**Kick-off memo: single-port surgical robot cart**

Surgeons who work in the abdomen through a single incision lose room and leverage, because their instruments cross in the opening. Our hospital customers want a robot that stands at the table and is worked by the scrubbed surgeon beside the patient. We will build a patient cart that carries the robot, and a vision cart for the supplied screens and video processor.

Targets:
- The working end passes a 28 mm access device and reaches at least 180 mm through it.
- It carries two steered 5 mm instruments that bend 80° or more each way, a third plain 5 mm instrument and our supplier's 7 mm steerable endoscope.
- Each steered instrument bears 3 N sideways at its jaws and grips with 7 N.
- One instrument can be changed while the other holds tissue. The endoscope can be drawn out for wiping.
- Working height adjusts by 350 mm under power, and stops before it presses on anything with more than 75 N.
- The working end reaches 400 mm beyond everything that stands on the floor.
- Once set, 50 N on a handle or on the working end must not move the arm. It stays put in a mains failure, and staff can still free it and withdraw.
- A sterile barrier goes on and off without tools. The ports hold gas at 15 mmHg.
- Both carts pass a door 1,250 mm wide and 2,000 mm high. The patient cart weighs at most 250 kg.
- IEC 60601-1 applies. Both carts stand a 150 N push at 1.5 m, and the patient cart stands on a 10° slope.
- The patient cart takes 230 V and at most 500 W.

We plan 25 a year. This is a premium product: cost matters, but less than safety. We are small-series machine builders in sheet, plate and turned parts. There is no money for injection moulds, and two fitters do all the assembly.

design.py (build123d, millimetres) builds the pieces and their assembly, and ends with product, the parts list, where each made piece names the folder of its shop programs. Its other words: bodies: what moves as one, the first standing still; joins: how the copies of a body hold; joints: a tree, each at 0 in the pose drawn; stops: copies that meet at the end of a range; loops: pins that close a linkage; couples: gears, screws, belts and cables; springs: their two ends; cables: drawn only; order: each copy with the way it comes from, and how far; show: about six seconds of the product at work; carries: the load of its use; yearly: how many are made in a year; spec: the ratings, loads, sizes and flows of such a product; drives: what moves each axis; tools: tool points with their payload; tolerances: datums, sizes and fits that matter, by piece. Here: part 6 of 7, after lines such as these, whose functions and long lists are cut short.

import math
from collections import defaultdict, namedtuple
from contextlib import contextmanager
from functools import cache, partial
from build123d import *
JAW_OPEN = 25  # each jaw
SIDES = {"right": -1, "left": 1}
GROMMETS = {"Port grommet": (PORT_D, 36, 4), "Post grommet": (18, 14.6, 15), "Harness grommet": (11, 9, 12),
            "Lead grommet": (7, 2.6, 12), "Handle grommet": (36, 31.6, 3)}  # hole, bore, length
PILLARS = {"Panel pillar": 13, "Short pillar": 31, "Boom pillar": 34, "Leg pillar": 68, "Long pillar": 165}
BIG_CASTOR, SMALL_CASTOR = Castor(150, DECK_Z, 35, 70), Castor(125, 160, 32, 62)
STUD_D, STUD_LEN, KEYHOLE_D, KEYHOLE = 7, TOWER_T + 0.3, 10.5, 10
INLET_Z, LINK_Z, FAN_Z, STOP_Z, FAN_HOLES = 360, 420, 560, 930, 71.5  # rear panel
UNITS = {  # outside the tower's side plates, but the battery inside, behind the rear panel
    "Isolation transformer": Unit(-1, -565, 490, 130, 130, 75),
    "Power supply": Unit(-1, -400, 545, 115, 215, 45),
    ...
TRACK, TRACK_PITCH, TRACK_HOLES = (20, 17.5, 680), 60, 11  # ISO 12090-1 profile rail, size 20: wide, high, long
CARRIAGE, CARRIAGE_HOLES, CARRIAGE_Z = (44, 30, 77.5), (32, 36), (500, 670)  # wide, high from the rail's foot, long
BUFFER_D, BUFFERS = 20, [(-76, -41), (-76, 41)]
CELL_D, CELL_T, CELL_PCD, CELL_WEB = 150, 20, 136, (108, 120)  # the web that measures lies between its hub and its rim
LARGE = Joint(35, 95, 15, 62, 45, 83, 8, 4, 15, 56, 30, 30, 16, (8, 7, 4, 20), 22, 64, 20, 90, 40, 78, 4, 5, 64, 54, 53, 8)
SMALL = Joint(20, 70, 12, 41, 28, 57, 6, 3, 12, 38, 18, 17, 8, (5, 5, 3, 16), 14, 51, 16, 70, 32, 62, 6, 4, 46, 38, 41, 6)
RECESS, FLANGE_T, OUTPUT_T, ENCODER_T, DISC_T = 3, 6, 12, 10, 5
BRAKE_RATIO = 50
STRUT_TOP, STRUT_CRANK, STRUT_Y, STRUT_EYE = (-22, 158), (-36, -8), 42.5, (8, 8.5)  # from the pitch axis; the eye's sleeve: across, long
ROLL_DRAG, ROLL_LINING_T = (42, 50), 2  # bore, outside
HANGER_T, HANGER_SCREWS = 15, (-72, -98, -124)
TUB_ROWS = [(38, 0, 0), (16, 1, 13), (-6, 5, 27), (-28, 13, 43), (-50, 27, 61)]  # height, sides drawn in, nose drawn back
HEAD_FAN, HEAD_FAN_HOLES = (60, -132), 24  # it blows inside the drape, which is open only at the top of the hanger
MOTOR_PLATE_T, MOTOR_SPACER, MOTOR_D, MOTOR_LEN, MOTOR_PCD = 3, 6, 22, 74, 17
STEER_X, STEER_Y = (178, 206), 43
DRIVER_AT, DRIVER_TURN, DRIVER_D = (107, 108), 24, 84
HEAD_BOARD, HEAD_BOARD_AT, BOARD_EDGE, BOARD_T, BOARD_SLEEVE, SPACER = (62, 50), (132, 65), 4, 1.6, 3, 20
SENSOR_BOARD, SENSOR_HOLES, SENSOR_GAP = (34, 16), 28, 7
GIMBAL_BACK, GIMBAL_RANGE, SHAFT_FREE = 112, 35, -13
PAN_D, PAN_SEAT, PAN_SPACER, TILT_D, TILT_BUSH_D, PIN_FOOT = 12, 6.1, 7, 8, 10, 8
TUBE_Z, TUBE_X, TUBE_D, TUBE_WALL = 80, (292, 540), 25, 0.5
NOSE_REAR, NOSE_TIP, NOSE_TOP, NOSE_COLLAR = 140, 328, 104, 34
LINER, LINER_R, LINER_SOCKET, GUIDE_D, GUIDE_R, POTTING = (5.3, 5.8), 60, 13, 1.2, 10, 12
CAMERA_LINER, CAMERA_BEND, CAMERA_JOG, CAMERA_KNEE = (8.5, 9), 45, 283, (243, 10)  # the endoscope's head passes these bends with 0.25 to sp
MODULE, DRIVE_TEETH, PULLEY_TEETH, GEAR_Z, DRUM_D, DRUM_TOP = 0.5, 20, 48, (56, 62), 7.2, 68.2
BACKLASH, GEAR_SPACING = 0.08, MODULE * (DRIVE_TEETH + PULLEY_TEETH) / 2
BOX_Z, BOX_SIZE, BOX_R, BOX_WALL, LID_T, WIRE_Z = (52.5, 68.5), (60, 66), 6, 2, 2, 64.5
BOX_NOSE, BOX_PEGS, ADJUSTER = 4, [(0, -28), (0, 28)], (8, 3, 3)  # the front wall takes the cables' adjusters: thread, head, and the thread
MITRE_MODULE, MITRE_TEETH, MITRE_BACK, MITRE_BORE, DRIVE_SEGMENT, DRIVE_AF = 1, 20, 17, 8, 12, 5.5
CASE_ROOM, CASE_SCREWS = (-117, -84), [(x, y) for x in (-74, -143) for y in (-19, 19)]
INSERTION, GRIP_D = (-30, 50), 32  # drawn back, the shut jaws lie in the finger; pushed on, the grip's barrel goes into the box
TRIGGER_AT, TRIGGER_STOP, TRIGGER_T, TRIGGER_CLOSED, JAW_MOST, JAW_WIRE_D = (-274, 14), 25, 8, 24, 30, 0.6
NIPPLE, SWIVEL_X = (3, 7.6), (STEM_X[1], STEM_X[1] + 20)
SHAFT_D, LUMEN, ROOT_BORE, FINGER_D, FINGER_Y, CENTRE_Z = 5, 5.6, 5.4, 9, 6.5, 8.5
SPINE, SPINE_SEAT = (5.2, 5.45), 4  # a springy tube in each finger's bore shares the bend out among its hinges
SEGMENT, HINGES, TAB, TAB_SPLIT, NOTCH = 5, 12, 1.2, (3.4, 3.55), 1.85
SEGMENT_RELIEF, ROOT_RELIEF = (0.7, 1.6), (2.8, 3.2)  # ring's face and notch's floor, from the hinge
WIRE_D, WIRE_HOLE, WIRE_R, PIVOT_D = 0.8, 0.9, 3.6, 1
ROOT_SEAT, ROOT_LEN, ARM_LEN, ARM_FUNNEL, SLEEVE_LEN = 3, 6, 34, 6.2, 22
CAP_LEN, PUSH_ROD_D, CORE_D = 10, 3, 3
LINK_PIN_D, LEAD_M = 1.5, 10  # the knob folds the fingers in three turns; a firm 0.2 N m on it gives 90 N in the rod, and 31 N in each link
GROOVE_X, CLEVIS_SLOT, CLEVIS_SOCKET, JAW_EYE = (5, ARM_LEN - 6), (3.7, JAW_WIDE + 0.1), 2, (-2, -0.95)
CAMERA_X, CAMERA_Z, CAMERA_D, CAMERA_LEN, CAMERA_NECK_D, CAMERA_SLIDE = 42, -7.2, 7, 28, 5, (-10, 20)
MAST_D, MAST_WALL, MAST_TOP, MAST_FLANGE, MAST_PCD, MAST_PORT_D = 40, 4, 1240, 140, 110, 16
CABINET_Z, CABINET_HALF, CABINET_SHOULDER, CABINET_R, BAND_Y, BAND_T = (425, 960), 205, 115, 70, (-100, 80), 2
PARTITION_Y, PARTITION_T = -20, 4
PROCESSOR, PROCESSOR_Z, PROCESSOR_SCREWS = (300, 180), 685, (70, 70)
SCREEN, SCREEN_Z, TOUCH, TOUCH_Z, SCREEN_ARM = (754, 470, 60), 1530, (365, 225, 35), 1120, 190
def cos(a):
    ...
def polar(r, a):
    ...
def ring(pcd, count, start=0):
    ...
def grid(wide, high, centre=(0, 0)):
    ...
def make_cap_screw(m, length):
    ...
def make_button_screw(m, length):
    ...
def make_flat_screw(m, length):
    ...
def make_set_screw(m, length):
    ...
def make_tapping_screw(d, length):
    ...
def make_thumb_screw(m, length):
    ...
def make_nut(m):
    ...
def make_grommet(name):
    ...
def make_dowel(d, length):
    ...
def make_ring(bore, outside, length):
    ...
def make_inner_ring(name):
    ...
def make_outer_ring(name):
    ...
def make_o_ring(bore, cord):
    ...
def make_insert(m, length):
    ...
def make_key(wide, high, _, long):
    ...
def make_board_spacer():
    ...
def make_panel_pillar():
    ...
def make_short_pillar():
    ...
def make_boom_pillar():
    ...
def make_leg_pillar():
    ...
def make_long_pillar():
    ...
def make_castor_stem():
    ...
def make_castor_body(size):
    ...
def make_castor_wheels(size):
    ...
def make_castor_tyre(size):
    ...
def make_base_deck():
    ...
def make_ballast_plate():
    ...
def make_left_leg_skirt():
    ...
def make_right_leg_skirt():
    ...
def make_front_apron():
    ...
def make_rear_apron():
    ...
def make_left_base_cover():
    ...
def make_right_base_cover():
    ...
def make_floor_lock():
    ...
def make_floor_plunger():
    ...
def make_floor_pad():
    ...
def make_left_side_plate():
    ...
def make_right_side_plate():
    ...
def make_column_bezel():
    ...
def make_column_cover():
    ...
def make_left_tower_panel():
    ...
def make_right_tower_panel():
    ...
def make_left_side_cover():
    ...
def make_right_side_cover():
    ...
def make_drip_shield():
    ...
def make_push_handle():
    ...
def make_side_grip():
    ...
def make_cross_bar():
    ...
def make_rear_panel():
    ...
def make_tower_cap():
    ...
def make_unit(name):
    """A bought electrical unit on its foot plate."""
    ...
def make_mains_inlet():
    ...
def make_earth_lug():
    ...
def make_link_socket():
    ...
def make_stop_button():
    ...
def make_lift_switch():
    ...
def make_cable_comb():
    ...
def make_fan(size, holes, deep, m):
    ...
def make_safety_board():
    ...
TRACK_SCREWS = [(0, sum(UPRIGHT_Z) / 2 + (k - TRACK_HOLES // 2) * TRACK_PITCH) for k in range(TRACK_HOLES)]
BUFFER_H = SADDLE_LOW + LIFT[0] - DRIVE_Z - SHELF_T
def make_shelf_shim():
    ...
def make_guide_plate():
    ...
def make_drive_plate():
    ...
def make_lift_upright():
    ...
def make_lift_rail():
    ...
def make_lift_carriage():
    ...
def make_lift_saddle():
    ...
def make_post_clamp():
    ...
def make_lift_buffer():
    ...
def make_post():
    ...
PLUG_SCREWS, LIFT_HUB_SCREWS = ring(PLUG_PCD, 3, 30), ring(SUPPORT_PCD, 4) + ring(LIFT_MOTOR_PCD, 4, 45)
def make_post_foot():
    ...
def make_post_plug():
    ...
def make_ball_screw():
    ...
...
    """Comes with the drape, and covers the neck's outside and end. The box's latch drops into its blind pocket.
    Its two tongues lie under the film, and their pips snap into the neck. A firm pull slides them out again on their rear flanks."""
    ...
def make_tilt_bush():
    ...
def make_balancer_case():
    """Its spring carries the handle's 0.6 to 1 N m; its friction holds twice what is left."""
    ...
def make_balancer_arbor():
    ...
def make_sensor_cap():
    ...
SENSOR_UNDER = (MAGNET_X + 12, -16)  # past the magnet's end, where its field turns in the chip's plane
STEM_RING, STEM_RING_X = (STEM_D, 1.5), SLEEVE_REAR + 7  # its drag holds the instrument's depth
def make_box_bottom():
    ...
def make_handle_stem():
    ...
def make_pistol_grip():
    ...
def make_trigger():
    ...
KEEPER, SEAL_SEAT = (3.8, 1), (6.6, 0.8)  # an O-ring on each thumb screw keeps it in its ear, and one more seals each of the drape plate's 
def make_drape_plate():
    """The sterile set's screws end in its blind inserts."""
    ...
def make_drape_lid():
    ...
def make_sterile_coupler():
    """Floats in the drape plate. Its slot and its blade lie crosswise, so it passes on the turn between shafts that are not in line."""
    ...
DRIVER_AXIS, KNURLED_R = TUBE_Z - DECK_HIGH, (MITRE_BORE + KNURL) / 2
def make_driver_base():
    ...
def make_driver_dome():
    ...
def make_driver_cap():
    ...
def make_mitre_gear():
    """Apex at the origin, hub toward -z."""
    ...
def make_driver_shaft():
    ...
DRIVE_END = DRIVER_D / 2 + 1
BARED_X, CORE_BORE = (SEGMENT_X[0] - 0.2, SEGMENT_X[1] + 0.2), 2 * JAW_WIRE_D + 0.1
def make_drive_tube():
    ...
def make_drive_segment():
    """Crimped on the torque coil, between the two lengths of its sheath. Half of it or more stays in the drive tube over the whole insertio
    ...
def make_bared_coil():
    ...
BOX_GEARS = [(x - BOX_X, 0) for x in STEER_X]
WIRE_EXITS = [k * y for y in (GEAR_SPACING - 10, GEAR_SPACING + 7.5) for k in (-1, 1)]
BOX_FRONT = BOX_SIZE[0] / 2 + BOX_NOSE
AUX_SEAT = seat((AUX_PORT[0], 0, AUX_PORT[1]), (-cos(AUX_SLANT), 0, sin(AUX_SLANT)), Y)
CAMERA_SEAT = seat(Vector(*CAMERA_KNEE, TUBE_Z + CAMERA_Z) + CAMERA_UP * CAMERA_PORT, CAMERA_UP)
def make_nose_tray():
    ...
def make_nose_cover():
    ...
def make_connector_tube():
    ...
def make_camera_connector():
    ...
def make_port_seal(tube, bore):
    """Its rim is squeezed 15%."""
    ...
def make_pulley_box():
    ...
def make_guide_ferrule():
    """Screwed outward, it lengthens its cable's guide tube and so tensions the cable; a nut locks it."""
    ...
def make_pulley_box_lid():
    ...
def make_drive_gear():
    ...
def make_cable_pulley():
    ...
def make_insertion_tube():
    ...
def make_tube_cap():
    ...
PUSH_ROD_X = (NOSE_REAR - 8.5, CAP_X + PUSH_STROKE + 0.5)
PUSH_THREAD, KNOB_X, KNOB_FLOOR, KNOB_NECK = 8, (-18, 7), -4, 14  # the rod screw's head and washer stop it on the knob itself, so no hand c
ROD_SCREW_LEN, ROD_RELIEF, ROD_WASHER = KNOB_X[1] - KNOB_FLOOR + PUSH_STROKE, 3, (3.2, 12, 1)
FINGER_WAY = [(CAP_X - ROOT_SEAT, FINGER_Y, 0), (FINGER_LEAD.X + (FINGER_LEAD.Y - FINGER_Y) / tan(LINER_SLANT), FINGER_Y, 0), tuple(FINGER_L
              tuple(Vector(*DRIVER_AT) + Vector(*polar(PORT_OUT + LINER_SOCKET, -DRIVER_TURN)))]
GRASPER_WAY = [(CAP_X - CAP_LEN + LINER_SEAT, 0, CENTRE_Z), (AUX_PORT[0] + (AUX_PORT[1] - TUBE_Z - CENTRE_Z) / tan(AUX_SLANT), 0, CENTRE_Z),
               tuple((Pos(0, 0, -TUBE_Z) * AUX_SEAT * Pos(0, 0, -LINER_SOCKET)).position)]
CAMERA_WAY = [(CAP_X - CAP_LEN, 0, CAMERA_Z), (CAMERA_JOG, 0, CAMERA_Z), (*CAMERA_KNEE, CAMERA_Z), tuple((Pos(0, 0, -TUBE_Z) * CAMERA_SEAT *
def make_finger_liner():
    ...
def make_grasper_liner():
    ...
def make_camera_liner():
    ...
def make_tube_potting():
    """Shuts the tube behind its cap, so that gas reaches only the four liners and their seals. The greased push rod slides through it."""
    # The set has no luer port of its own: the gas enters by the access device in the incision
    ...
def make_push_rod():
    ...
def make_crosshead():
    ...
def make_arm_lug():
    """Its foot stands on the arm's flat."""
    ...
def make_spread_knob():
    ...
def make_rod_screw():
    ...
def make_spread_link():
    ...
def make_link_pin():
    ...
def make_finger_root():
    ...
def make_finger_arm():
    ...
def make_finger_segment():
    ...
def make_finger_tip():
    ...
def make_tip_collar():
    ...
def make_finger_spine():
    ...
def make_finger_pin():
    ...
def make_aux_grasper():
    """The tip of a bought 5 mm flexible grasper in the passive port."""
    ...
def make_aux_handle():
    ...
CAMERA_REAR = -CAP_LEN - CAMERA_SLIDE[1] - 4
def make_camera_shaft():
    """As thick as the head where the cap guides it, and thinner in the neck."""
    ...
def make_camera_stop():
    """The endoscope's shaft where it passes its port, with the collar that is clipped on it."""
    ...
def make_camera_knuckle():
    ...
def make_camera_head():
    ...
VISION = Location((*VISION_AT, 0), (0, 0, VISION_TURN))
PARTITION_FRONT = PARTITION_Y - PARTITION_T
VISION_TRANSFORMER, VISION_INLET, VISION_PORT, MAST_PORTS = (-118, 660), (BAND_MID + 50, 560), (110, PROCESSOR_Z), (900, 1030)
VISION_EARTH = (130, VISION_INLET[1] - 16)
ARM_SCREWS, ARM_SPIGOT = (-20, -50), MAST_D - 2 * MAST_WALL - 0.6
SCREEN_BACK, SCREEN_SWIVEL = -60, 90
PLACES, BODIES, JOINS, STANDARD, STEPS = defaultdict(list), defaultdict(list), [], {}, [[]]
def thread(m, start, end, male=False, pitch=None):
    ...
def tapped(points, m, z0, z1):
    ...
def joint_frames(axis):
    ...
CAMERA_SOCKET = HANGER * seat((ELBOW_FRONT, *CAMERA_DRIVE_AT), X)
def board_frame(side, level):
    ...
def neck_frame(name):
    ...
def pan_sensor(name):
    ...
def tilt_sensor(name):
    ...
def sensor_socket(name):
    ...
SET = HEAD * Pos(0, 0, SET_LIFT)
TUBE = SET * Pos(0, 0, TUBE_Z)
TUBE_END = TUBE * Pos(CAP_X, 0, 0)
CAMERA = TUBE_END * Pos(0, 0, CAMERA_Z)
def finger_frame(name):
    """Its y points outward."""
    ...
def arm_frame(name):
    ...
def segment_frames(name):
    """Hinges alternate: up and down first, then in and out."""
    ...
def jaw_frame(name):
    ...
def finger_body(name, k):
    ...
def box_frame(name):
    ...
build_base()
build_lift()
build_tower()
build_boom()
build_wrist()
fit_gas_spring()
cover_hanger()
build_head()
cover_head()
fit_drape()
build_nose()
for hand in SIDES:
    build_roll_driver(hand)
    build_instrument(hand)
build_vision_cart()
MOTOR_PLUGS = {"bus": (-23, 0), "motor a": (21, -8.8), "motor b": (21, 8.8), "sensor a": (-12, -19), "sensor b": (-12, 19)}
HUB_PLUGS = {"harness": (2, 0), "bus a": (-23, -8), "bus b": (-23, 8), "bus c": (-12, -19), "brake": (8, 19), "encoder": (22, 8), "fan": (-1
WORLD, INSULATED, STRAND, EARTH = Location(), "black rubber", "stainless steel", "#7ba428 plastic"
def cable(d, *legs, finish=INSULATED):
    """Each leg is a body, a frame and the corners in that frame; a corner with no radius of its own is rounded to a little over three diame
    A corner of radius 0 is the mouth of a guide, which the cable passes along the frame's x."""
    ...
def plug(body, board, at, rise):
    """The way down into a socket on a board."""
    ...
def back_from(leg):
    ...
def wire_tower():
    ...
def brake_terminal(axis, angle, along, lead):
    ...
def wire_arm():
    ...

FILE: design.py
def wire_head():
    hub, lower, end, floor = board_frame(1, 1), board_frame(-1, 1), MOTOR_FACE - MOTOR_LEN + 11, TUB_ROWS[-1][0]
    for (name, s), letter, bus in zip(SIDES.items(), "ab", ("bus a", "bus b")):
        upper, (hole_x, hole_y), neck = board_frame(s, 0), LEAD_HOLE, neck_frame(name)
        inner, outer = ("a", "b")[::-s]
        for x, socket, lane in zip(STEER_X, (inner, outer), (20, 14)):
            cable(3, ("head", HEAD, (x, s * (STEER_Y - MOTOR_D / 2), end), (x, s * lane, end), (x, s * lane, 3), (lane + 132, s * lane, 3)), plug("head", upper, MOTOR_PLUGS[f"motor {socket}"], 10.4))
        cable(3, ("head", HEAD, (DRIVER_AT[0], s * (DRIVER_AT[1] - MOTOR_D / 2), end), (DRIVER_AT[0], s * 80, end - 5), (148, s * 40, end - 5)), plug("head", lower, MOTOR_PLUGS[f"motor {letter}"], 28))
        cable(2.5, ("head", pan_sensor(name) * Rot(180, 0, 0), (0, -SENSOR_PLUG[1], SENSOR_GAP + BOARD_T), (0, -SENSOR_PLUG[1], 24)),
              ("head", HEAD, (78, s * 121.5, 5), (128, s * 121.5, 5), (128, s * 96, 5)), plug("head", upper, MOTOR_PLUGS[f"sensor {outer}"], 8.4))
        pad, arch = -SENSOR_PLUG[1], DECK_HIGH + SET_LIFT + PLUG_TOP + 22
        cable(2.5, (f"{name} yoke", tilt_sensor(name), (0, pad, SENSOR_GAP - 1), (-12, pad, 3.2), (-29, pad, 3.2)),
              ("head", HEAD, (hole_x - 22, s * (hole_y + 22), DECK_HIGH + 8, 12), (hole_x, s * hole_y, DECK_HIGH + 28), (hole_x, s * hole_y, DECK_LOW - 18), (100, s * 148, 10), (136, s * 116, 3), (136, s * 60, 3)),
              plug("head", upper, MOTOR_PLUGS[f"sensor {inner}"], 10.4))
        cable(2.5, (f"{name} instrument box", neck, (SENSOR_UNDER[0] + pad, 0, -17), (CASE_ROOM[1] - 4, 0, -17), (-46, 0, -17, 14)),
              ("head", HEAD, (GIMBAL_AT[0] - 4, s * (GIMBAL_AT[1] + 58), arch - 14, 36), (SOCKET_AT[0], s * SOCKET_AT[1], arch, 12), (SOCKET_AT[0], s * SOCKET_AT[1], DECK_HIGH + SET_LIFT + PLUG_TOP)))
        cable(2.5, ("head", sensor_socket(name), (0, 0, -SET_LIFT - 18), (0, 0, -SET_LIFT - 32)), ("head", HEAD, (132, s * 116, -22), (152, s * 60, -38)), plug("head", lower, MOTOR_PLUGS[f"sensor {letter}"], 30))
        across = [(109, 57, -42), (109, -58, -42), (109, -100 + 6, -30)] if s < 0 else [(116, 93, -20)]
        cable(3, back_from(plug("head", hub, HUB_PLUGS[bus], 33.8 if s < 0 else 11.8)), ("head", HEAD, *across[1:], (116 + 10, s * 95, -20), (126, s * 95, 3)), plug("head", upper, MOTOR_PLUGS["bus"], 10.4))
    cable(3, back_from(plug("head", hub, HUB_PLUGS["bus c"], 31)), ("head", HEAD, (114, -30, -39.2)), plug("head", lower, MOTOR_PLUGS["bus"], 31))
    cable(2.5, back_from(brake_terminal("roll", -48, 24, 8)), plug("head", hub, HUB_PLUGS["brake"], 20))
    encoder_z = -SMALL.plate - SMALL.brake_len - 3.5
    cable(2.5, ("head", joint_frames("roll")[0], *[(*polar(r, -45), encoder_z) for r in (SMALL.encoder / 2, 36)]), plug("head", hub, HUB_PLUGS["encoder"], 17))
    cable(3, ("head", HEAD, (HEAD_FAN[0] + 15, HEAD_FAN[1], floor + 8), (94, HEAD_FAN[1] + 6, floor + 8), (96, -88, floor + 5), (104, -60, floor + 5), (104, 40, floor + 5)),
          plug("head", hub, HUB_PLUGS["fan"], 36))


def through_finger(name, y, z):
    """From the first hinge to the last, at a place in the finger's section."""
    links = [(finger_body(name, k), frame * Rot(0 if k % 2 else -90, 0, 0), (SEGMENT / 2, y, z)) for k, frame in enumerate(segment_frames(name))]
    clear = ROOT_RELIEF[1] + 0.3
    return [("head", finger_frame(name), (ROOT_LEN - clear, FINGER_Y + y, z)), (finger_body(name, -1), arm_frame(name), (clear, y, z), (ARM_LEN - 2, y, z)), *links]


def steer_finger(name, s):
    """Pulley a is the outer one and pulls an upper cable; each cable runs in a guide tube from its adjuster to the finger's root."""
    box, mouth, off = box_frame(name) * Pos(0, 0, WIRE_Z), BOX_FRONT + ADJUSTER[2], WIRE_R * cos(45)
    for (x, _), axis, exit_y, across in zip(BOX_GEARS, ("pitch", "yaw"), WIRE_EXITS[:0:-2], (1, -1)):
        for up, label in ((1, "a"), (-1, "b")):
            y, z, side = up * across * off, up * off, up * s
            drum = GEAR_SPACING + math.copysign(DRUM_D / 2 + WIRE_D / 2, exit_y - GEAR_SPACING)
            past = (256, s * (26 + y), TUBE_Z + 6, GUIDE_R) if up > 0 else (268, s * (15 + y), TUBE_Z - 6, GUIDE_R)  # over or under the finger's liner
            guide = [("head", box, (mouth + 9, side * exit_y, 0, GUIDE_R)),
                     ("head", SET, past, (TUBE_X[0] - 8, s * (FINGER_Y + y + 1), TUBE_Z + up * 4, GUIDE_R), *[(TUBE_X[0] + on, s * (FINGER_Y + y), TUBE_Z + z, GUIDE_R) for on in (18, 30)])]
            cable(GUIDE_D, ("head", box, (mouth, side * exit_y, 0)), *guide, ("head", finger_frame(name), (-0.1, FINGER_Y + y, s * z)), finish=STRAND)
            cable(WIRE_D, (f"{name} finger {axis} pulley {label}", box, (x, side * drum, 0)), ("head", box, (BOX_SIZE[0] / 2 - 4, side * exit_y, 0)), *guide,
                  *through_finger(name, y, s * z), (finger_body(name, HINGES - 1), segment_frames(name)[-1], (6, y, s * z)), finish=STRAND)


def back_along(corners, radius, frame=TUBE):
    """A liner's corners, from its port toward the tube's cap."""
    return "head", frame, *[(*p, radius) for p in corners[-2:0:-1]]


def string_head():
    for name, s in SIDES.items():
        neck, jaws, tip, apex = neck_frame(name), jaw_frame(name), f"{name} instrument tip", SET * driver_frame(s) * Pos(0, 0, DRIVER_AXIS)
        steer_finger(name, s)
        rear = [(f"{name} handle", neck, (SWIVEL_X[1], 0, 0)), (f"{name} instrument box", neck, (SHAFT_FREE, 0, 0, 0)),
                (f"{name} drive tube", apex, (BARED_X[0] + INSERTION[0] - 2, 0, 0, 0)), (f"{name} drive segment", apex, (BARED_X[0], 0, 0))]
        front = [(f"{name} drive segment", apex, (BARED_X[1], 0, 0)), (f"{name} drive tube", apex, (DRIVE_END + 4, 0, 0)),
                 back_along(FINGER_WAY, LINER_R, TUBE * Rot(90 - 90 * s, 0, 0)), *through_finger(name, 0, 0)[:-1], (f"{name} instrument sheath", jaws, (-26, 0, 0))]
        cable(SHAFT_D, *rear)
        cable(SHAFT_D, *front)
        cable(SPINE[1], (finger_body(name, -1), arm_frame(name), (ARM_LEN - 2 * SPINE_SEAT, 0, 0)), *through_finger(name, 0, 0)[2:-1],
              (finger_body(name, HINGES - 1), segment_frames(name)[-1], (TAB, 0, 0)))  # the spine: a slotted nitinol tube, 900 N mm a radian at each hinge
        course = [(body, frame, *[p if len(p) > 3 else (*p, 3.4 * SHAFT_D) for p in points]) for body, frame, *points in rear + front]
        for flip, label in ((0, "upper"), (180, "lower")):  # stranded wires inside the shaft pull the jaws shut and push them open
            cable(JAW_WIRE_D, (f"{name} trigger", neck, (TRIGGER_AT[0] + NIPPLE[0] / 2, 0, 0)), *course, (tip, jaws, (-CLEVIS_SLOT[0] - 1, 0, 0)),
                  (f"{name} {label} jaw", jaws * Rot(flip, 0, 0) * Rot(0, -JAW_OPEN, 0), (JAW_EYE[0], 0.55, JAW_EYE[1])), finish=STRAND)
    cable(SHAFT_D, ("grasper handle", SET * AUX_SEAT, (0, 0, -12)), back_along(GRASPER_WAY, LINER_R), ("grasper tip", TUBE_END, (-CAP_LEN - 4, 0, CENTRE_Z)))
    cable(CAMERA_D, ("camera stop", SET * CAMERA_SEAT, (0, 0, -3)), back_along(CAMERA_WAY, CAMERA_BEND), ("camera", CAMERA, (CAMERA_REAR, 0, 0)))
    # The endoscope's tail hangs in a loop, which the head takes up as it pitches down.
    cable(CAMERA_D, ("camera stop", SET * CAMERA_SEAT, (0, 0, CAMERA_SLIDE[1] + 9), (0, 0, 58, 26)), ("head", SET, (CAMERA_KNEE[0] + 20, 170, NOSE_TOP - 10, 26)),
          ("hanger", CAMERA_SOCKET, (176, -50, 116, 26), (44, -26, 90, 50), (0, 0, 60, 30), (0, 0, 36)))


def wire_vision_cart():
    (coil_x, coil_z), (inlet_y, inlet_z), (port_x, port_z), half = VISION_TRANSFORMER, VISION_INLET, VISION_PORT, UNITS["Isolation transformer"].wide / 2
    socket = lambda dx, dz, y: [(port_x + dx, y, port_z + dz), (port_x + dx, PARTITION_FRONT, port_z + dz)]
    cable(6, ("cart", VISION, (CABINET_HALF - 36, inlet_y, inlet_z), (coil_x, inlet_y, inlet_z), (coil_x, inlet_y - 20, coil_z - half)))
    stud_x, stud_z = VISION_EARTH
    cable(3, ("cart", VISION, (CABINET_HALF - 36, inlet_y, stud_z), (stud_x + 20, inlet_y, stud_z), (stud_x + 20, PARTITION_Y + 22, stud_z), (stud_x + 40, PARTITION_Y + 14, stud_z),
              (stud_x + 36, PARTITION_Y + 3, stud_z), (stud_x + 16, PARTITION_Y + 3, stud_z)), finish=EARTH)
    cable(6, ("cart", VISION, (coil_x + half, 30, coil_z), *socket(-12, 0, 34)))
    cable(4, ("cart", VISION, (CABINET_HALF - 28, inlet_y, inlet_z + LINK_Z - INLET_Z), (port_x, inlet_y, inlet_z + LINK_Z - INLET_Z), *socket(0, -12, inlet_y)))
    for dx, screen in ((-3.5, [("cart", VISION, (-75, 45, MAST_PORTS[1]), (-75, 10, TOUCH_Z), (-75, -MAST_D / 2 - PARTITION_T, TOUCH_Z))]),
                       (3.5, [("cart", VISION, (SCREEN_ARM, 70, MAST_TOP - 30)), ("screen", VISION, (SCREEN_ARM, 50, MAST_TOP + 120), (SCREEN_ARM, 0, SCREEN_Z - 60), (SCREEN_ARM, SCREEN_BACK, SCREEN_Z - 60))])):
        cable(5, ("cart", VISION, *socket(8 + dx, 8, 45)[::-1], (40 + dx, 45, MAST_PORTS[0] - 40), (dx, 45, MAST_PORTS[0]), (dx, 0, MAST_PORTS[0]), (dx, 0, MAST_PORTS[1]), (dx, 45, MAST_PORTS[1])), *screen)


wire_tower()
wire_arm()
wire_head()
string_head()
wire_vision_cart()


# ================================================================ pieces
CREAM, DARK, ORANGE, BLACK = "#f0dfcb paint", "#2b2624 paint", "#f26a0f paint", "#141414 plastic"
STEEL, SHEET, ALU, STAINLESS, TURNED_STAINLESS, ACETAL = "mild steel S235", "steel DC01", "aluminium 6061-T6", "stainless steel 304", "stainless steel 303", "acetal (POM)"
HARD_STAINLESS = "stainless spring steel 301"
MADE = [
    (STEEL, DARK, ["Base deck", "Ballast plate", "Left side plate", "Right side plate", "Vision deck", "Vision ballast", "Mast", "Mast flange", "Touch mount"]),
    (STEEL, CREAM, ["Cabinet floor", "Cabinet partition"]),
    (SHEET, DARK, ["Left leg skirt", "Right leg skirt", "Front apron", "Rear apron", "Column bezel", "Tower cap"]),
    (SHEET, CREAM, ["Cabinet band"]),
    ("aluminium 5052-H32", DARK, ["Rear panel"]),
    ("aluminium 5052-H32", "aluminium", ["Drip shield"]),
    ("ABS V0", CREAM, ["Left base cover", "Right base cover", "Left side cover", "Right side cover", "Left tower panel", "Right tower panel", "Column cover", "Boom belly", "Vision base cover",
                       "Cabinet front", "Cabinet rear", "Cabinet pocket"]),
    ("ABS V0", DARK, ["Boom lid", "Vision bumper"]),
    ("ABS", "#f0dfcb plastic", list(PILLARS)),
    ("PVC", "#2b2624 plastic", ["Vision neck"]),
    ("PA12", CREAM, ["Boom collar", "Left hood", "Right hood", "Left elbow cover", "Right elbow cover", "Left foot cover", "Right foot cover", "Sensor cap",
                     "Neck sleeve", "Box top", "Box bottom", "Driver base", "Driver dome"]),
    ("PA12", ORANGE, ["Side grip", "Release paddle", "Pistol grip", "Trigger", "Rail grip"]),
    ("PA12", DARK, ["Release grip", "Driver cap"]),
    ("resin", CREAM, ["Left head tub", "Right head tub", "Nose tray", "Nose cover"]),  # the nose is used once, and its thumb screws press it with under 5 N/mm2
    (ALU, ORANGE, ["Push handle"]),
    (ALU, CREAM, ["Motor deck", "Gimbal yoke", "Gimbal neck", "Knuckle arm", "Knuckle plate"]),
    (ALU, "aluminium", ["Cross bar", "Guide plate", "Drive plate", "Lift upright", "Lift saddle", "Post clamp", "Post foot", "Post plug", "Post cap", "Boom root plate", "Boom tip plate", "Boom cheek", "Boom tube", "Boom bar",
                        "Hanger top plate", "Hanger plate", "Bulkhead", "Motor plate", "Rail leg", "Rail backing"]),
    ("structural steel S355", "chrome", ["Post"]),
    (TURNED_STAINLESS, "stainless steel", ["Large spindle", "Small spindle", "Output shaft", "Pan shaft", "Driver shaft", "Drive tube", "Drive dog", "Drive gear", "Rod screw"]),
    (STAINLESS, "stainless steel", ["Insertion tube", "Clevis", "Jaw pin", "Tip collar", "Shelf shim"]),
    ("stainless steel 420", "stainless steel", ["Jaw"]),
    (HARD_STAINLESS, "stainless steel", ["Spread link", "Link pin", "Handle stem", "Dog spring"]),
    (HARD_STAINLESS, "#141414 paint", ["Finger pin"]),
    (STAINLESS, "#141414 paint", ["Tube cap", "Push rod", "Crosshead", "Finger root", "Finger arm", "Arm lug", "Finger segment", "Finger tip"]),  # black PTFE, which keeps the hinges from galling
    (ACETAL, "white plastic", ["Roll sleeve", "Pan washer", "Sterile coupler", "Neck liner"]),
    ("PC", "clear", ["Connector tube", "Camera connector", "Pulley box", "Pulley box lid"]),
    ("PC", "#f0dfcb plastic", ["Drape plate", "Drape lid"]),
    ("brass C360", "chrome", ["Spread knob"]),
    ("brass C360", "brass", ["Cable pulley"]),
    ("FR4", "green plastic", ["Safety board", "Motor board", "Hub board", "Sensor board"]),
]
PIECES = {name: {"folder": name.lower().replace(" ", "_"), "material": material, "finish": finish} for material, finish, names in MADE for name in names}
PIECES["Push rod"]["threads"] = [thread(PUSH_ROD_D, (PUSH_ROD_X[0], 0, 0), (PUSH_ROD_X[0] + PUSH_THREAD, 0, 0), True)]
PIECES["Spread knob"]["threads"] = [thread(LEAD_M, (KNOB_FLOOR, 0, 0), (KNOB_X[1], 0, 0))]
PIECES["Rod screw"]["threads"] = [thread(LEAD_M, (0, 0, 0), (0, 0, ROD_SCREW_LEN - ROD_RELIEF), True)]


def buy(name, parts, material="mild steel S235"):
    """Each part: piece, finish, grams and, if it has them, its threads."""
    for piece, finish, grams, *threads in parts:
        PIECES[piece] = {"bought": name, "material": material, "finish": finish, "grams": grams, **({"threads": threads[0]} if threads else {})}


SLEEVES = {"Stud sleeve": (5.2, STUD_D, STUD_LEN), "Strut sleeve": (6.2, *STRUT_EYE), "Long strut spacer": (6.4, 14, STRUT_Y - HANGER_T / 2),
           "Short strut spacer": (6.4, 14, STRUT_Y - ARM_Y - OUTPUT_T), "Pan spacer": (PAN_D + 0.1, 15, PAN_SPACER),
           "Board sleeve": (3.2, 6, BOARD_SLEEVE), "Motor spacer": (3.2, 6, MOTOR_SPACER)}  # bore, outside, length
GREY, RUBBER = "#8a8d90 plastic", "black rubber"
for label, size, grams in (("Cart", BIG_CASTOR, 1), ("Vision", SMALL_CASTOR, 0.7)):
    buy(f"twin-wheel medical castor {size.wheel} mm with M12 stem and total-lock brake",
        [(f"{label} castor stem", "zinc steel", 200, [thread(12, (0, 0, 0), (0, 0, 18), True)]), (f"{label} castor body", "#2b2624 plastic", 500 * grams),
         (f"{label} castor wheels", "#e6cfb4 plastic", 600 * grams), (f"{label} castor tyre", "#5a4c44 plastic", 150 * grams)], "PA6")
buy("pedal floor brake for 150 mm castors, latching up and down, pad sprung with 200 N over 8 mm", [("Floor lock", DARK, 1600), ("Floor plunger", "zinc steel", 200), ("Floor pad", RUBBER, 300)])
buy("ball screw 20 x 5 with flange nut and fixed-end support bearing", [("Ball screw", "steel", 1300), ("Ball nut", "steel", 330), ("Screw support", "blackened steel", 300)])
buy("brushless servo gear motor 24 V 100 W 10:1, hollow output, with absolute encoder and power-off brake", [("Lift motor", "black paint", 2100), ("Lift motor output", "steel", 90)])
buy(f"flange load cell {CELL_D} x {CELL_T}, 2 kN, with amplifier, 24 V", [("Load cell", "aluminium", 800, tapped(LIFT_HUB_SCREWS, 5, 0, -CELL_T))], ALU)
buy(f"profile rail guide size 20, {TRACK[2]} long, with two ball carriages, light preload",
    [("Lift rail", "steel", 1500, [thread(6, (0, y, z), (12, y, z)) for y, z in TRACK_SCREWS]),
     ("Lift carriage", "steel", 300, [thread(5, (CARRIAGE[1], y, z), (CARRIAGE[1] - 7, y, z)) for y, z in grid(*CARRIAGE_HOLES)])], "bearing steel 100Cr6")
buy(f"rubber buffer {BUFFER_D} x {BUFFER_H} with M6 stud", [("Lift buffer", RUBBER, 20, [thread(6, (0, 0, 0), (0, 0, -15), True)])], "rubber NBR")
buy("cable grommet and grip for a 16 mm hole", [("Cable grommet", RUBBER, 1)], "rubber EPDM")
for piece, (hole, bore, length) in GROMMETS.items():
    buy(f"sleeve grommet {bore} x {hole} x {length}", [(piece, RUBBER, round(hole * length / 60, 1))], "rubber EPDM")
buy("cable tie comb on an M4 foot", [("Cable comb", BLACK, 10, tapped([(0, 0)], 4, 0, 10))], "PA6")
for piece, size in SLEEVES.items():
    buy("spacer sleeve {} x {} x {:g}".format(*size), [(piece, "stainless steel", round(0.0062 * (size[1] ** 2 - size[0] ** 2) * size[2], 1))], TURNED_STAINLESS)
buy("gas spring 6/15 with eyes, 240 N, stroke 50", [("Strut tube", "black paint", 55), ("Strut rod", "chrome", 30)])
buy("polymer flange bush 8 x 10 x 7", [("Tilt bush", GREY, 0.4)], ACETAL)
for name in SIDES:
    buy(f"counterbalance torque hinge, 0.7 Nm spring with 0.6 Nm friction, {name} hand", [(f"{name.title()} balancer case", GREY, 18), (f"{name.title()} balancer arbor", "steel", 9)])
buy("sealed M8 socket, 3 poles, with contact rings on its back", [("Sensor socket", "nickel", 6, [thread(8, (0, 0, 8), (0, 0, 0.5), False, 1)])], "brass C360")
buy("spring-pin contact block, 3 poles", [("Contact block", BLACK, 3)], "PA6")
buy("M8 plug, 3 poles, moulded on its lead", [("Sensor plug", BLACK, 5, [thread(8, (0, 0, 8), (0, 0, 2), True, 1)])], "brass C360")
for piece, name, finish, grams in (("Isolation transformer", "medical toroidal isolation transformer 230 V 500 VA with thermal fuse", BLACK, 5000),
                                   ("Power supply", "medical power supply 100-240 V to 24 V 400 W with battery charger", "aluminium", 1200),
                                   ("Contactor", "safety contactor 24 V 25 A", GREY, 350), ("Computer", "fanless control computer 24 V 40 W", "black paint", 1800),
                                   ("Battery", "LiFePO4 battery 24 V 7 Ah with 20 A fuse, protection and thermistor", "#23406e plastic", 2000),
                                   ("Lift drive", "servo drive 24 V 10 A with brake output and force input", "aluminium", 300)):
    buy(name, [(piece, finish, grams)])
buy("IEC 60320 C14 inlet 250 V 6 A with switch, fuses and filter", [("Mains inlet", BLACK, 70)], "PA6")
buy("toothed lock washer DIN 6798 A 5.3", [("Earth lock washer", "zinc steel", 0.3)])
buy("ring lug M5 for the earth wire", [("Earth lug", "brass", 1)], "brass C260")
buy("panel socket for the data link", [("Link socket", BLACK, 25)], "PA6")
buy("emergency stop button 22 mm, two channels, 24 V 3 A", [("Stop button", "#c0281e plastic", 60, [thread(22, (0, 0, 0), (0, 0, -14), True, 1)])], "PA6")
buy("selector switch 22 mm, up and down with spring return, 24 V 3 A", [("Lift switch", BLACK, 50, [thread(22, (0, 0, 0), (0, 0, -14), True, 1)])], "PA6")
buy("ring nut M22 x 1", [("Switch nut", BLACK, 4, [thread(22, (0, 0, 0), (0, 0, 6), False, 1)])], "PA6")
buy("fan 80 mm 24 V 2 W", [("Tower fan", BLACK, 80, tapped(grid(FAN_HOLES, FAN_HOLES), 4, 0, 25))], "PA6")
buy("fan 30 mm 24 V 1 W", [("Head fan", BLACK, 9, tapped(grid(HEAD_FAN_HOLES, HEAD_FAN_HOLES), 3, 0, 10))], "PA6")
buy("hexagon spacer M3 x 20, male and female", [("Board spacer", "brass", 4, [thread(3, (0, 0, 0), (0, 0, -8), True), thread(3, (0, 0, SPACER), (0, 0, SPACER - 9))])], "brass C360")
for label, j, gear_size, torque, grams in (("Large", LARGE, 25, 1.6, 1), ("Small", SMALL, 20, 0.8, 0.45)):
    back = -j.plate - j.brake_len
    buy(f"sealed crossed roller bearing {j.bore} x {j.outside} x {j.wide}", [(f"{label} bearing outer ring", "steel", 420 * grams),
        (f"{label} bearing inner ring", "steel", 200 * grams, tapped(inner_bolts(j), j.m, -RECESS, j.wide - RECESS))], "bearing steel 100Cr6")
    buy(f"flat strain wave reducer size {gear_size}, {BRAKE_RATIO}:1, hollow", [(f"{label} circular spline", "blackened steel", 400 * grams),
        (f"{label} flexspline", "steel", 130 * grams), (f"{label} wave generator", "steel", 160 * grams)])
    buy(f"thin spring-applied holding brake 24 V 12 W {torque} Nm, hollow", [(f"{label} brake", "blackened steel", 640 * grams, tapped(encoder_bolts(j), 3, back, back + 7)),
        (f"{label} brake rotor", "steel", 40 * grams)])
    buy(f"hollow-shaft absolute encoder 18 bit 5 V, bore {j.tail - 2}", [(f"{label} encoder", BLACK, 30 * grams), (f"{label} encoder ring", "steel", 20 * grams)])
    buy(f"parallel key DIN 6885 A {j.key[0]} x {j.key[1]} x {j.key[3]}", [(f"{label} key", "steel", round(8 * grams))], "steel C45")
buy("wave spring {} x {} with bonded friction lining, 9 long, 500 N at 6".format(*ROLL_DRAG), [("Roll spring", "steel", 6), ("Roll lining", "#4a3b2c plastic", 2)], "spring steel")
buy("sealed push button 12 mm, 24 V 3 A", [("Release button", GREY, 5)], "PA6")
buy("brushless gear motor 22 mm 24 V 8 W, 100:1 strain wave without backlash, with Hall sensors and multi-turn absolute encoder", [("Gear motor", "steel", 125, tapped(ring(MOTOR_PCD, 3), 2, 0, -5)), ("Gear motor shaft", "steel", 2)])
buy("lip seal 10 x 16 x 3", [("Lip seal", RUBBER, 1)], "rubber FKM")
buy("spacer sleeve 2.2 x 4 x 7", [("Sensor spacer", "white plastic", 0.1)], "PA6")
buy("diametric ring magnet 20 x 14 x 10", [("Ring magnet", "nickel", 12)])
buy(f"acetal mitre gear, module {MITRE_MODULE}, {MITRE_TEETH} teeth", [("Mitre gear", "white plastic", 2)], ACETAL)
buy("cross-slit valve for 5 mm ports", [("Slit valve", "clear", 0.2)], "silicone")
buy("lip seal for 5 mm instruments", [("Shaft seal", "clear", 0.2)], "silicone")
buy("cross-slit valve for 7 mm ports", [("Camera valve", "clear", 0.3)], "silicone")
buy("lip seal for 7 mm instruments", [("Camera seal", "clear", 0.3)], "silicone")
buy("stainless crimp stop sleeve for 3 mm", [("Rod ferrule", "stainless steel", 0.3)], STAINLESS)
buy("washer {} x {} x {}".format(*ROD_WASHER), [("Rod washer", "stainless steel", 0.8)], STAINLESS)
buy("cable adjuster M3 for a 1.2 mm guide tube", [("Guide ferrule", "stainless steel", 0.8, [thread(3, (0, 0, 0), (0, 0, -ADJUSTER[0]), True)])], STAINLESS)
buy("slotted nitinol tube {} x {}".format(*SPINE), [("Finger spine", "stainless steel", 0.04)], "nitinol")
PIECES["Finger spine"]["flexible"] = True
buy("hexagon crimp sleeve 5.5 for a 3 mm coil", [("Drive segment", "stainless steel", 2)], STAINLESS)
buy("torque coil 3 mm of the flexible shaft, where its sheath is left off", [("Bared coil", "stainless steel", 0.5)], STAINLESS)
buy("swivel end fitting for a 5 mm flexible shaft", [("Shaft swivel", "stainless steel", 4)], STAINLESS)
buy("barrel nipple {} x {}".format(*NIPPLE), [("Wire nipple", "stainless steel", 0.4)], STAINLESS)
for piece, size in (("Finger liner", LINER), ("Grasper liner", LINER), ("Camera liner", CAMERA_LINER)):
    buy("nylon catheter tube {} x {}".format(*size) + f" for the {piece.split()[0].lower()}'s channel", [(piece, "white plastic", 2)], "PA12")
    PIECES[piece]["flexible"] = True
buy("medical silicone potting compound", [("Tube potting", "clear", 5)], "silicone")
buy("index plunger M5 with spring pin", [("Latch plunger", BLACK, 6, [thread(5, (0, 0, 0), (0, 0, -10), True)])], TURNED_STAINLESS)
buy("flexible shaft 5 mm, torque coil and two 1 x 7 pull wires in a sheath", [("Shaft sheath", BLACK, 1), ("Shaft core", "stainless steel", 0.8)], STAINLESS)
buy("5 mm flexible grasper, working end", [("Grasper tip", "stainless steel", 14)], STAINLESS)
buy("5 mm flexible grasper, thumb handle", [("Grasper handle", "#3a2a1c plastic", 12)], "PC")
buy("reusable stereo endoscope 7 mm with LED light, its head steered through tendons by two servo motors",
    [("Camera shaft", BLACK, 8), ("Camera knuckle", BLACK, 1), ("Camera head", "stainless steel", 6)], STAINLESS)
buy("depth stop clip on the endoscope's 7 mm tail", [("Camera stop", BLACK, 3)], "PC")
buy("endoscope steering unit 24 V 5 W on CAN, two tendon motors and their push-pull plug", [("Camera socket", BLACK, 70), ("Camera plug", BLACK, 45)], "PC")
buy("3D video processor 230 V 60 W", [("Video processor", CREAM, 7000, tapped(grid(*PROCESSOR_SCREWS), 5, 0, 10)), ("Rack handle", DARK, 80)])
buy("32 inch 3D medical monitor 230 V 120 W", [("Main screen", "#060606 plastic", 12000, tapped(grid(200, 100), 4, 0, 10))], "ABS")
buy("15 inch touch monitor 230 V 20 W", [("Touch screen", "#060606 plastic", 2800, tapped(grid(100, 100), 4, 0, 10))], "ABS")
buy("monitor arm with friction swivel", [("Screen arm", "aluminium", 900, [thread(6, (0, ARM_SPIGOT / 2, z), (0, 0, z)) for z in ARM_SCREWS]), ("Screen head", DARK, 2200)], ALU)
PIECES["Sensor magnet"] = {"bought": "MAGNET 4x2"}  # magnetised across its diameter
PIECES["Tilt magnet"] = {"bought": "MAGNET 4x1"}  # thinner, as its pivot ends nearer the chip; magnetised across its diameter
PIECES |= STANDARD | {piece: {"bought": "ORING {}x{}".format(*size)} for piece, size in (("Pan damper ring", DAMPER_RING), ("Stem ring", STEM_RING), ("Keeper ring", KEEPER), ("Screw seal", KEEPER))}


def copies(name, shape):
    return [frame * shape for frame in PLACES[name]]


if __name__ == "__main__":
    assembly = Compound(children=[
        *copies("Base deck", make_base_deck()),  # Base deck
        *copies("Right side plate", make_right_side_plate()),  # Right side plate
        *copies("Left side plate", make_left_side_plate()),  # Left side plate
        *copies("Right leg skirt", make_right_leg_skirt()),  # Right leg skirt
        *copies("Front apron", make_front_apron()),  # Front apron
        *copies("Left leg skirt", make_left_leg_skirt()),  # Left leg skirt
        *copies("Column bezel", make_column_bezel()),  # Column bezel
        *copies("Rear apron", make_rear_apron()),  # Rear apron
        *copies("Ballast plate", make_ballast_plate()),  # Ballast plate
        *copies("Cap screw M10x35", make_cap_screw(10, 35)),  # Cap screw M10x35
        *copies("Cap screw M10x55", make_cap_screw(10, 55)),  # Cap screw M10x55
        *copies("Cart castor stem", make_castor_stem()),  # Cart castor stem
        *copies("Cart castor body", make_castor_body(BIG_CASTOR)),  # Cart castor body
        *copies("Cart castor wheels", make_castor_wheels(BIG_CASTOR)),  # Cart castor wheels
        *copies("Cart castor tyre", make_castor_tyre(BIG_CASTOR)),  # Cart castor tyre
        *copies("Floor lock", make_floor_lock()),  # Floor lock
        *copies("Floor plunger", make_floor_plunger()),  # Floor plunger
        *copies("Floor pad", make_floor_pad()),  # Floor pad
        *copies("Cap screw M8x20", make_cap_screw(8, 20)),  # Cap screw M8x20
        *copies("Right base cover", make_right_base_cover()),  # Right base cover
        *copies("Leg pillar", make_leg_pillar()),  # Leg pillar
        *copies("Cap screw M5x30", make_cap_screw(5, 30)),  # Cap screw M5x30
        *copies("Left base cover", make_left_base_cover()),  # Left base cover
        *copies("Column cover", make_column_cover()),  # Column cover
        *copies("Short pillar", make_short_pillar()),  # Short pillar
        *copies("Cap screw M5x12", make_cap_screw(5, 12)),  # Cap screw M5x12
        *copies("Drive plate", make_drive_plate()),  # Drive plate
        *copies("Load cell", make_load_cell()),  # Load cell
        *copies("Cap screw M6x35", make_cap_screw(6, 35)),  # Cap screw M6x35
        *copies("Screw support", make_screw_support()),  # Screw support
        *copies("Ball screw", make_ball_screw()),  # Ball screw
        *copies("Ball nut", make_ball_nut()),  # Ball nut
        *copies("Cap screw M5x25", make_cap_screw(5, 25)),  # Cap screw M5x25
        *copies("Lift motor", make_lift_motor()),  # Lift motor
        *copies("Lift motor output", make_lift_motor_output()),  # Lift motor output
        *copies("Lift buffer", make_lift_buffer()),  # Lift buffer
        *copies("Dowel 6x20", make_dowel(6, 20)),  # Dowel 6x20
        *copies("Lift upright", make_lift_upright()),  # Lift upright
        *copies("Lift rail", make_lift_rail()),  # Lift rail
        *copies("Lift carriage", make_lift_carriage()),  # Lift carriage
        *copies("Cap screw M6x50", make_cap_screw(6, 50)),  # Cap screw M6x50
        *copies("Lift saddle", make_lift_saddle()),  # Lift saddle
        *copies("Cap screw M8x35", make_cap_screw(8, 35)),  # Cap screw M8x35
        *copies("Post foot", make_post_foot()),  # Post foot
        *copies("Post grommet", make_grommet("Post grommet")),  # Post grommet
        *copies("Post plug", make_post_plug()),  # Post plug
        *copies("Cap screw M6x25", make_cap_screw(6, 25)),  # Cap screw M6x25
        *copies("Cap screw M6x20", make_cap_screw(6, 20)),  # Cap screw M6x20
        *copies("Post clamp", make_post_clamp()),  # Post clamp
        *copies("Post", make_post()),  # Post
        *copies("Flat screw M5x16", make_flat_screw(5, 16)),  # Flat screw M5x16
        *copies("Guide plate", make_guide_plate()),  # Guide plate
        *copies("Shelf shim", make_shelf_shim()),  # Shelf shim
        *copies("Cap screw M6x16", make_cap_screw(6, 16)),  # Cap screw M6x16
        *copies("Dowel 6x16", make_dowel(6, 16)),  # Dowel 6x16

        *copies("Isolation transformer", make_unit("Isolation transformer")),  # Isolation transformer
        *copies("Cap screw M4x6", make_cap_screw(4, 6)),  # Cap screw M4x6
        *copies("Power supply", make_unit("Power supply")),  # Power supply
        *copies("Contactor", make_unit("Contactor")),  # Contactor
        *copies("Computer", make_unit("Computer")),  # Computer
        *copies("Battery", make_unit("Battery")),  # Battery
        *copies("Lift drive", make_unit("Lift drive")),  # Lift drive
        *copies("Button screw M5x12", make_button_screw(5, 12)),  # Button screw M5x12
        *copies("Earth lock washer", make_ring(5.3, 10, 0.6)),  # Earth lock washer
        *copies("Earth lug", make_earth_lug()),  # Earth lug
        *copies("Nut M5", make_nut(5)),  # Nut M5
        *copies("Port grommet", make_grommet("Port grommet")),  # Port grommet
        *copies("Cable comb", make_cable_comb()),  # Cable comb
        *copies("Cap screw M4x12", make_cap_screw(4, 12)),  # Cap screw M4x12
        *copies("Board spacer", make_board_spacer()),  # Board spacer
        *copies("Safety board", make_safety_board()),  # Safety board
        *copies("Cap screw M3x6", make_cap_screw(3, 6)),  # Cap screw M3x6
        *copies("Cross bar", make_cross_bar()),  # Cross bar
        *copies("Drip shield", make_drip_shield()),  # Drip shield
        *copies("Right tower panel", make_right_tower_panel()),  # Right tower panel
        *copies("Panel pillar", make_panel_pillar()),  # Panel pillar
        *copies("Handle grommet", make_grommet("Handle grommet")),  # Handle grommet
        *copies("Cap screw M5x16", make_cap_screw(5, 16)),  # Cap screw M5x16
        *copies("Push handle", make_push_handle()),  # Push handle
        *copies("Right side cover", make_right_side_cover()),  # Right side cover
        *copies("Long pillar", make_long_pillar()),  # Long pillar
        *copies("Stud sleeve", make_ring(*SLEEVES["Stud sleeve"])),  # Stud sleeve
        *copies("Button screw M5x16", make_button_screw(5, 16)),  # Button screw M5x16
        *copies("Side grip", make_side_grip()),  # Side grip
        *copies("Insert M5x10", make_insert(5, 10)),  # Insert M5x10
        *copies("Left tower panel", make_left_tower_panel()),  # Left tower panel
        *copies("Left side cover", make_left_side_cover()),  # Left side cover
        *copies("Rear panel", make_rear_panel()),  # Rear panel
        *copies("Mains inlet", make_mains_inlet()),  # Mains inlet
        *copies("Link socket", make_link_socket()),  # Link socket
        *copies("Cap screw M3x10", make_cap_screw(3, 10)),  # Cap screw M3x10
        *copies("Nut M3", make_nut(3)),  # Nut M3
        *copies("Stop button", make_stop_button()),  # Stop button
        *copies("Switch nut", make_ring(22, 29, 6)),  # Switch nut
        *copies("Tower fan", make_fan(80, FAN_HOLES, 25, 4)),  # Tower fan
        *copies("Button screw M4x12", make_button_screw(4, 12)),  # Button screw M4x12
        *copies("Tower cap", make_tower_cap()),  # Tower cap
        *copies("Boom root plate", make_boom_root_plate()),  # Boom root plate
        *copies("Dowel 8x28", make_dowel(8, 28)),  # Dowel 8x28
        *copies("Large bearing outer ring", make_roller_outer_ring(LARGE)),  # Large bearing outer ring
        *copies("Large bearing inner ring", make_roller_inner_ring(LARGE)),  # Large bearing inner ring
        *copies("Cap screw M4x20", make_cap_screw(4, 20)),  # Cap screw M4x20
        *copies("Large spindle", make_large_spindle()),  # Large spindle
        *copies("Large key", make_key(*LARGE.key)),  # Large key
        *copies("Large circular spline", make_circular_spline(LARGE)),  # Large circular spline
        *copies("Large wave generator", make_wave_generator(LARGE)),  # Large wave generator
        *copies("Large flexspline", make_flexspline(LARGE)),  # Large flexspline
        *copies("Large brake", make_brake(LARGE)),  # Large brake
        *copies("Large brake rotor", make_brake_rotor(LARGE)),  # Large brake rotor
        *copies("Cap screw M5x50", make_cap_screw(5, 50)),  # Cap screw M5x50
        *copies("Large encoder", make_encoder(LARGE)),  # Large encoder
        *copies("Large encoder ring", make_encoder_ring(LARGE)),  # Large encoder ring
        *copies("Cap screw M3x12", make_cap_screw(3, 12)),  # Cap screw M3x12
        *copies("Post cap", make_post_cap()),  # Post cap
        *copies("Dowel 8x20", make_dowel(8, 20)),  # Dowel 8x20
        *copies("Cap screw M4x25", make_cap_screw(4, 25)),  # Cap screw M4x25
        *copies("Boom cheek", make_boom_cheek()),  # Boom cheek
        *copies("Boom tip plate", make_boom_tip_plate()),  # Boom tip plate
        *copies("Boom tube", make_boom_tube()),  # Boom tube
        *copies("Boom bar", make_boom_bar()),  # Boom bar
        *copies("Button screw M5x20", make_button_screw(5, 20)),  # Button screw M5x20
        *copies("Boom belly", make_boom_belly()),  # Boom belly
        *copies("Boom collar", make_boom_collar()),  # Boom collar
        *copies("Hanger top plate", make_hanger_top_plate()),  # Hanger top plate
        *copies("Hanger plate", make_hanger_plate()),  # Hanger plate
        *copies("Cap screw M8x25", make_cap_screw(8, 25)),  # Cap screw M8x25
        *copies("Boom lid", make_boom_lid()),  # Boom lid
        *copies("Boom pillar", make_boom_pillar()),  # Boom pillar
        *copies("Button screw M5x40", make_button_screw(5, 40)),  # Button screw M5x40
        *copies("Bulkhead", make_bulkhead()),  # Bulkhead
        *copies("Dowel 6x22", make_dowel(6, 22)),  # Dowel 6x22
        *copies("Small bearing outer ring", make_roller_outer_ring(SMALL)),  # Small bearing outer ring
        *copies("Small bearing inner ring", make_roller_inner_ring(SMALL)),  # Small bearing inner ring
        *copies("Cap screw M3x16", make_cap_screw(3, 16)),  # Cap screw M3x16
        *copies("Small spindle", make_small_spindle()),  # Small spindle
        *copies("Small key", make_key(*SMALL.key)),  # Small key
        *copies("Small circular spline", make_circular_spline(SMALL)),  # Small circular spline
        *copies("Small wave generator", make_wave_generator(SMALL)),  # Small wave generator
        *copies("Small flexspline", make_flexspline(SMALL)),  # Small flexspline
        *copies("Small brake", make_brake(SMALL)),  # Small brake
        *copies("Small brake rotor", make_brake_rotor(SMALL)),  # Small brake rotor
        *copies("Cap screw M4x40", make_cap_screw(4, 40)),  # Cap screw M4x40
        *copies("Small encoder", make_encoder(SMALL)),  # Small encoder
        *copies("Small encoder ring", make_encoder_ring(SMALL)),  # Small encoder ring
        *copies("Harness grommet", make_grommet("Harness grommet")),  # Harness grommet
        *copies("Knuckle plate", make_knuckle_plate()),  # Knuckle plate
        *copies("Roll spring", make_ring(*ROLL_DRAG, FLANGE_T - ROLL_LINING_T)),  # Roll spring
        *copies("Roll lining", make_ring(*ROLL_DRAG, ROLL_LINING_T)),  # Roll lining
        *copies("Knuckle arm", make_knuckle_arm()),  # Knuckle arm
        *copies("Cap screw M3x25", make_cap_screw(3, 25)),  # Cap screw M3x25
        *copies("Long strut spacer", make_ring(*SLEEVES["Long strut spacer"])),  # Long strut spacer
        *copies("Strut sleeve", make_ring(*SLEEVES["Strut sleeve"])),  # Strut sleeve
        *copies("Short strut spacer", make_ring(*SLEEVES["Short strut spacer"])),  # Short strut spacer
        *copies("Strut tube", make_strut_tube()),  # Strut tube
        *copies("Strut rod", make_strut_rod()),  # Strut rod
        *copies("Cap screw M6x55", make_cap_screw(6, 55)),  # Cap screw M6x55
        *copies("Right hood", make_right_hood()),  # Right hood
        *copies("Cap screw M4x10", make_cap_screw(4, 10)),  # Cap screw M4x10
        *copies("Right elbow cover", make_right_elbow_cover()),  # Right elbow cover
        *copies("Right foot cover", make_right_foot_cover()),  # Right foot cover
        *copies("Camera socket", make_camera_socket()),  # Camera socket
        *copies("Camera plug", make_camera_plug()),  # Camera plug
        *copies("Release grip", make_release_grip()),  # Release grip
        *copies("Release button", make_push_button()),  # Release button
        *copies("Release paddle", make_release_paddle()),  # Release paddle
        *copies("Cap screw M5x22", make_cap_screw(5, 22)),  # Cap screw M5x22
        *copies("Left hood", make_left_hood()),  # Left hood
        *copies("Left elbow cover", make_left_elbow_cover()),  # Left elbow cover
        *copies("Lift switch", make_lift_switch()),  # Lift switch
        *copies("Left foot cover", make_left_foot_cover()),  # Left foot cover
        *copies("Motor deck", make_motor_deck()),  # Motor deck
        *copies("Output shaft", make_output_shaft()),  # Output shaft
        *copies("Bearing 6800 inner ring", make_inner_ring("6800")),  # Bearing 6800 inner ring
        *copies("Bearing 6800 outer ring", make_outer_ring("6800")),  # Bearing 6800 outer ring
        *copies("Motor plate", make_motor_plate()),  # Motor plate
        *copies("Gear motor", make_gear_motor()),  # Gear motor
        *copies("Gear motor shaft", make_gear_motor_shaft()),  # Gear motor shaft
        *copies("Flat screw M2x6", make_flat_screw(2, 6)),  # Flat screw M2x6
        *copies("Motor spacer", make_ring(*SLEEVES["Motor spacer"])),  # Motor spacer
        *copies("Cap screw M3x14", make_cap_screw(3, 14)),  # Cap screw M3x14
        *copies("Set screw M3x6", make_set_screw(3, 6)),  # Set screw M3x6
        *copies("Lip seal", make_lip_seal()),  # Lip seal
        *copies("Dog spring", make_dog_spring()),  # Dog spring
        *copies("Drive dog", make_drive_dog()),  # Drive dog
        *copies("Dowel 2x10", make_dowel(2, 10)),  # Dowel 2x10
        *copies("Board sleeve", make_ring(*SLEEVES["Board sleeve"])),  # Board sleeve
        *copies("Motor board", make_motor_board()),  # Motor board
        *copies("Hub board", make_hub_board()),  # Hub board
        *copies("Dowel 4x12", make_dowel(4, 12)),  # Dowel 4x12
        *copies("Bearing 6901 inner ring", make_inner_ring("6901")),  # Bearing 6901 inner ring
        *copies("Bearing 6901 outer ring", make_outer_ring("6901")),  # Bearing 6901 outer ring
        *copies("Pan shaft", make_pan_shaft()),  # Pan shaft
        *copies("Sensor magnet", make_dowel(4, 2)),  # Sensor magnet
        *copies("Pan spacer", make_ring(*SLEEVES["Pan spacer"])),  # Pan spacer
        *copies("Dowel 5x18", make_dowel(5, 18)),  # Dowel 5x18
        *copies("Pan damper ring", make_o_ring(*DAMPER_RING)),  # Pan damper ring
        *copies("Pan washer", make_pan_washer()),  # Pan washer
        *copies("Gimbal yoke", make_gimbal_yoke()),  # Gimbal yoke
        *copies("Tilt bush", make_tilt_bush()),  # Tilt bush
        *copies("Button screw M6x12", make_button_screw(6, 12)),  # Button screw M6x12
        *copies("Sensor spacer", make_ring(2.2, 4, SENSOR_GAP)),  # Sensor spacer
        *copies("Sensor board", make_sensor_board()),  # Sensor board
        *copies("Cap screw M2x14", make_cap_screw(2, 14)),  # Cap screw M2x14
        *copies("Gimbal neck", make_gimbal_neck()),  # Gimbal neck
        *copies("Dowel 8x16", make_dowel(8, 16)),  # Dowel 8x16
        *copies("Tilt magnet", make_ring(0, 4, 1)),  # Tilt magnet
        *copies("Dowel 5x12", make_dowel(5, 12)),  # Dowel 5x12
        *copies("Right balancer case", make_balancer_case()),  # Right balancer case
        *copies("Right balancer arbor", make_balancer_arbor()),  # Right balancer arbor
        *copies("Cap screw M2x8", make_cap_screw(2, 8)),  # Cap screw M2x8
        *copies("Sensor cap", make_sensor_cap()),  # Sensor cap
        *copies("Cap screw M2x18", make_cap_screw(2, 18)),  # Cap screw M2x18
        *copies("Lead grommet", make_grommet("Lead grommet")),  # Lead grommet
        *copies("Contact block", make_contact_block()),  # Contact block
        *copies("Left balancer case", make_balancer_case()),  # Left balancer case
        *copies("Left balancer arbor", make_balancer_arbor()),  # Left balancer arbor
        *copies("Cap screw M4x16", make_cap_screw(4, 16)),  # Cap screw M4x16
        *copies("Left head tub", make_left_head_tub()),  # Left head tub
        *copies("Right head tub", make_right_head_tub()),  # Right head tub
        *copies("Head fan", make_fan(30, HEAD_FAN_HOLES, 10, 3)),  # Head fan
        *copies("Button screw M3x10", make_button_screw(3, 10)),  # Button screw M3x10
        *copies("Drape plate", make_drape_plate()),  # Drape plate
        *copies("Insert M4x8", make_insert(4, 8)),  # Insert M4x8
        *copies("Sterile coupler", make_sterile_coupler()),  # Sterile coupler
        *copies("Drape lid", make_drape_lid()),  # Drape lid
        *copies("Sensor socket", make_sensor_socket()),  # Sensor socket
        *copies("Keeper ring", make_o_ring(*KEEPER)),  # Keeper ring
        *copies("Screw seal", make_o_ring(*KEEPER)),  # Screw seal
        *copies("Thumb screw M4x16", make_thumb_screw(4, 16)),  # Thumb screw M4x16
        *copies("Neck liner", make_neck_liner()),  # Neck liner
        *copies("Neck sleeve", make_neck_sleeve()),  # Neck sleeve
        *copies("Nose tray", make_nose_tray()),  # Nose tray
        *copies("Pulley box", make_pulley_box()),  # Pulley box
        *copies("Dowel 3x18", make_dowel(3, 18)),  # Dowel 3x18
        *copies("Guide ferrule", make_guide_ferrule()),  # Guide ferrule
        *copies("Insertion tube", make_insertion_tube()),  # Insertion tube
        *copies("Spread knob", make_spread_knob()),  # Spread knob
        *copies("Rod screw", make_rod_screw()),  # Rod screw
        *copies("Tube cap", make_tube_cap()),  # Tube cap
        *copies("Push rod", make_push_rod()),  # Push rod
        *copies("Crosshead", make_crosshead()),  # Crosshead
        *copies("Rod ferrule", make_ring(PUSH_ROD_D, 4.6, 4)),  # Rod ferrule
        *copies("Finger root", make_finger_root()),  # Finger root
        *copies("Finger arm", make_finger_arm()),  # Finger arm
        *copies("Arm lug", make_arm_lug()),  # Arm lug
        *copies("Finger pin", make_finger_pin()),  # Finger pin
        *copies("Finger segment", make_finger_segment()),  # Finger segment
        *copies("Finger tip", make_finger_tip()),  # Finger tip
        *copies("Tip collar", make_tip_collar()),  # Tip collar
        *copies("Finger spine", make_finger_spine()),  # Finger spine
        *copies("Spread link", make_spread_link()),  # Spread link
        *copies("Link pin", make_link_pin()),  # Link pin
        *copies("Rod washer", make_ring(*ROD_WASHER)),  # Rod washer
        *copies("Drive gear", make_drive_gear()),  # Drive gear
        *copies("Cable pulley", make_cable_pulley()),  # Cable pulley
        *copies("Pulley box lid", make_pulley_box_lid()),  # Pulley box lid
        *copies("Connector tube", make_connector_tube()),  # Connector tube
        *copies("Slit valve", make_port_seal(LINER, SHAFT_D - 0.2)),  # Slit valve
        *copies("Shaft seal", make_port_seal(LINER, SHAFT_D - 0.5)),  # Shaft seal
        *copies("Finger liner", make_finger_liner()),  # Finger liner
        *copies("Grasper liner", make_grasper_liner()),  # Grasper liner
        *copies("Camera liner", make_camera_liner()),  # Camera liner
        *copies("Tube potting", make_tube_potting()),  # Tube potting
        *copies("Nose cover", make_nose_cover()),  # Nose cover
        *copies("Camera connector", make_camera_connector()),  # Camera connector
        *copies("Camera valve", make_port_seal(CAMERA_LINER, CAMERA_D - 0.2)),  # Camera valve
        *copies("Camera seal", make_port_seal(CAMERA_LINER, CAMERA_D - 0.5)),  # Camera seal
        *copies("Grasper handle", make_aux_handle()),  # Grasper handle
        *copies("Grasper tip", make_aux_grasper()),  # Grasper tip
        *copies("Camera shaft", make_camera_shaft()),  # Camera shaft
        *copies("Camera knuckle", make_camera_knuckle()),  # Camera knuckle
        *copies("Camera head", make_camera_head()),  # Camera head
        *copies("Camera stop", make_camera_stop()),  # Camera stop
        *copies("Driver base", make_driver_base()),  # Driver base
        *copies("Driver shaft", make_driver_shaft()),  # Driver shaft
        *copies("Mitre gear", make_mitre_gear()),  # Mitre gear
        *copies("Drive tube", make_drive_tube()),  # Drive tube
        *copies("Bared coil", make_bared_coil()),  # Bared coil
        *copies("Drive segment", make_drive_segment()),  # Drive segment
        *copies("Driver dome", make_driver_dome()),  # Driver dome
        *copies("Driver cap", make_driver_cap()),  # Driver cap
        *copies("Box bottom", make_box_bottom()),  # Box bottom
        *copies("Tapping screw 2.2x6.5", make_tapping_screw(2.2, 6.5)),  # Tapping screw 2.2x6.5
        *copies("Pistol grip", make_pistol_grip()),  # Pistol grip
        *copies("Trigger", make_trigger()),  # Trigger
        *copies("Wire nipple", make_dowel(*NIPPLE)),  # Wire nipple
        *copies("Dowel 3x30", make_dowel(3, 30)),  # Dowel 3x30
        *copies("Handle stem", make_handle_stem()),  # Handle stem
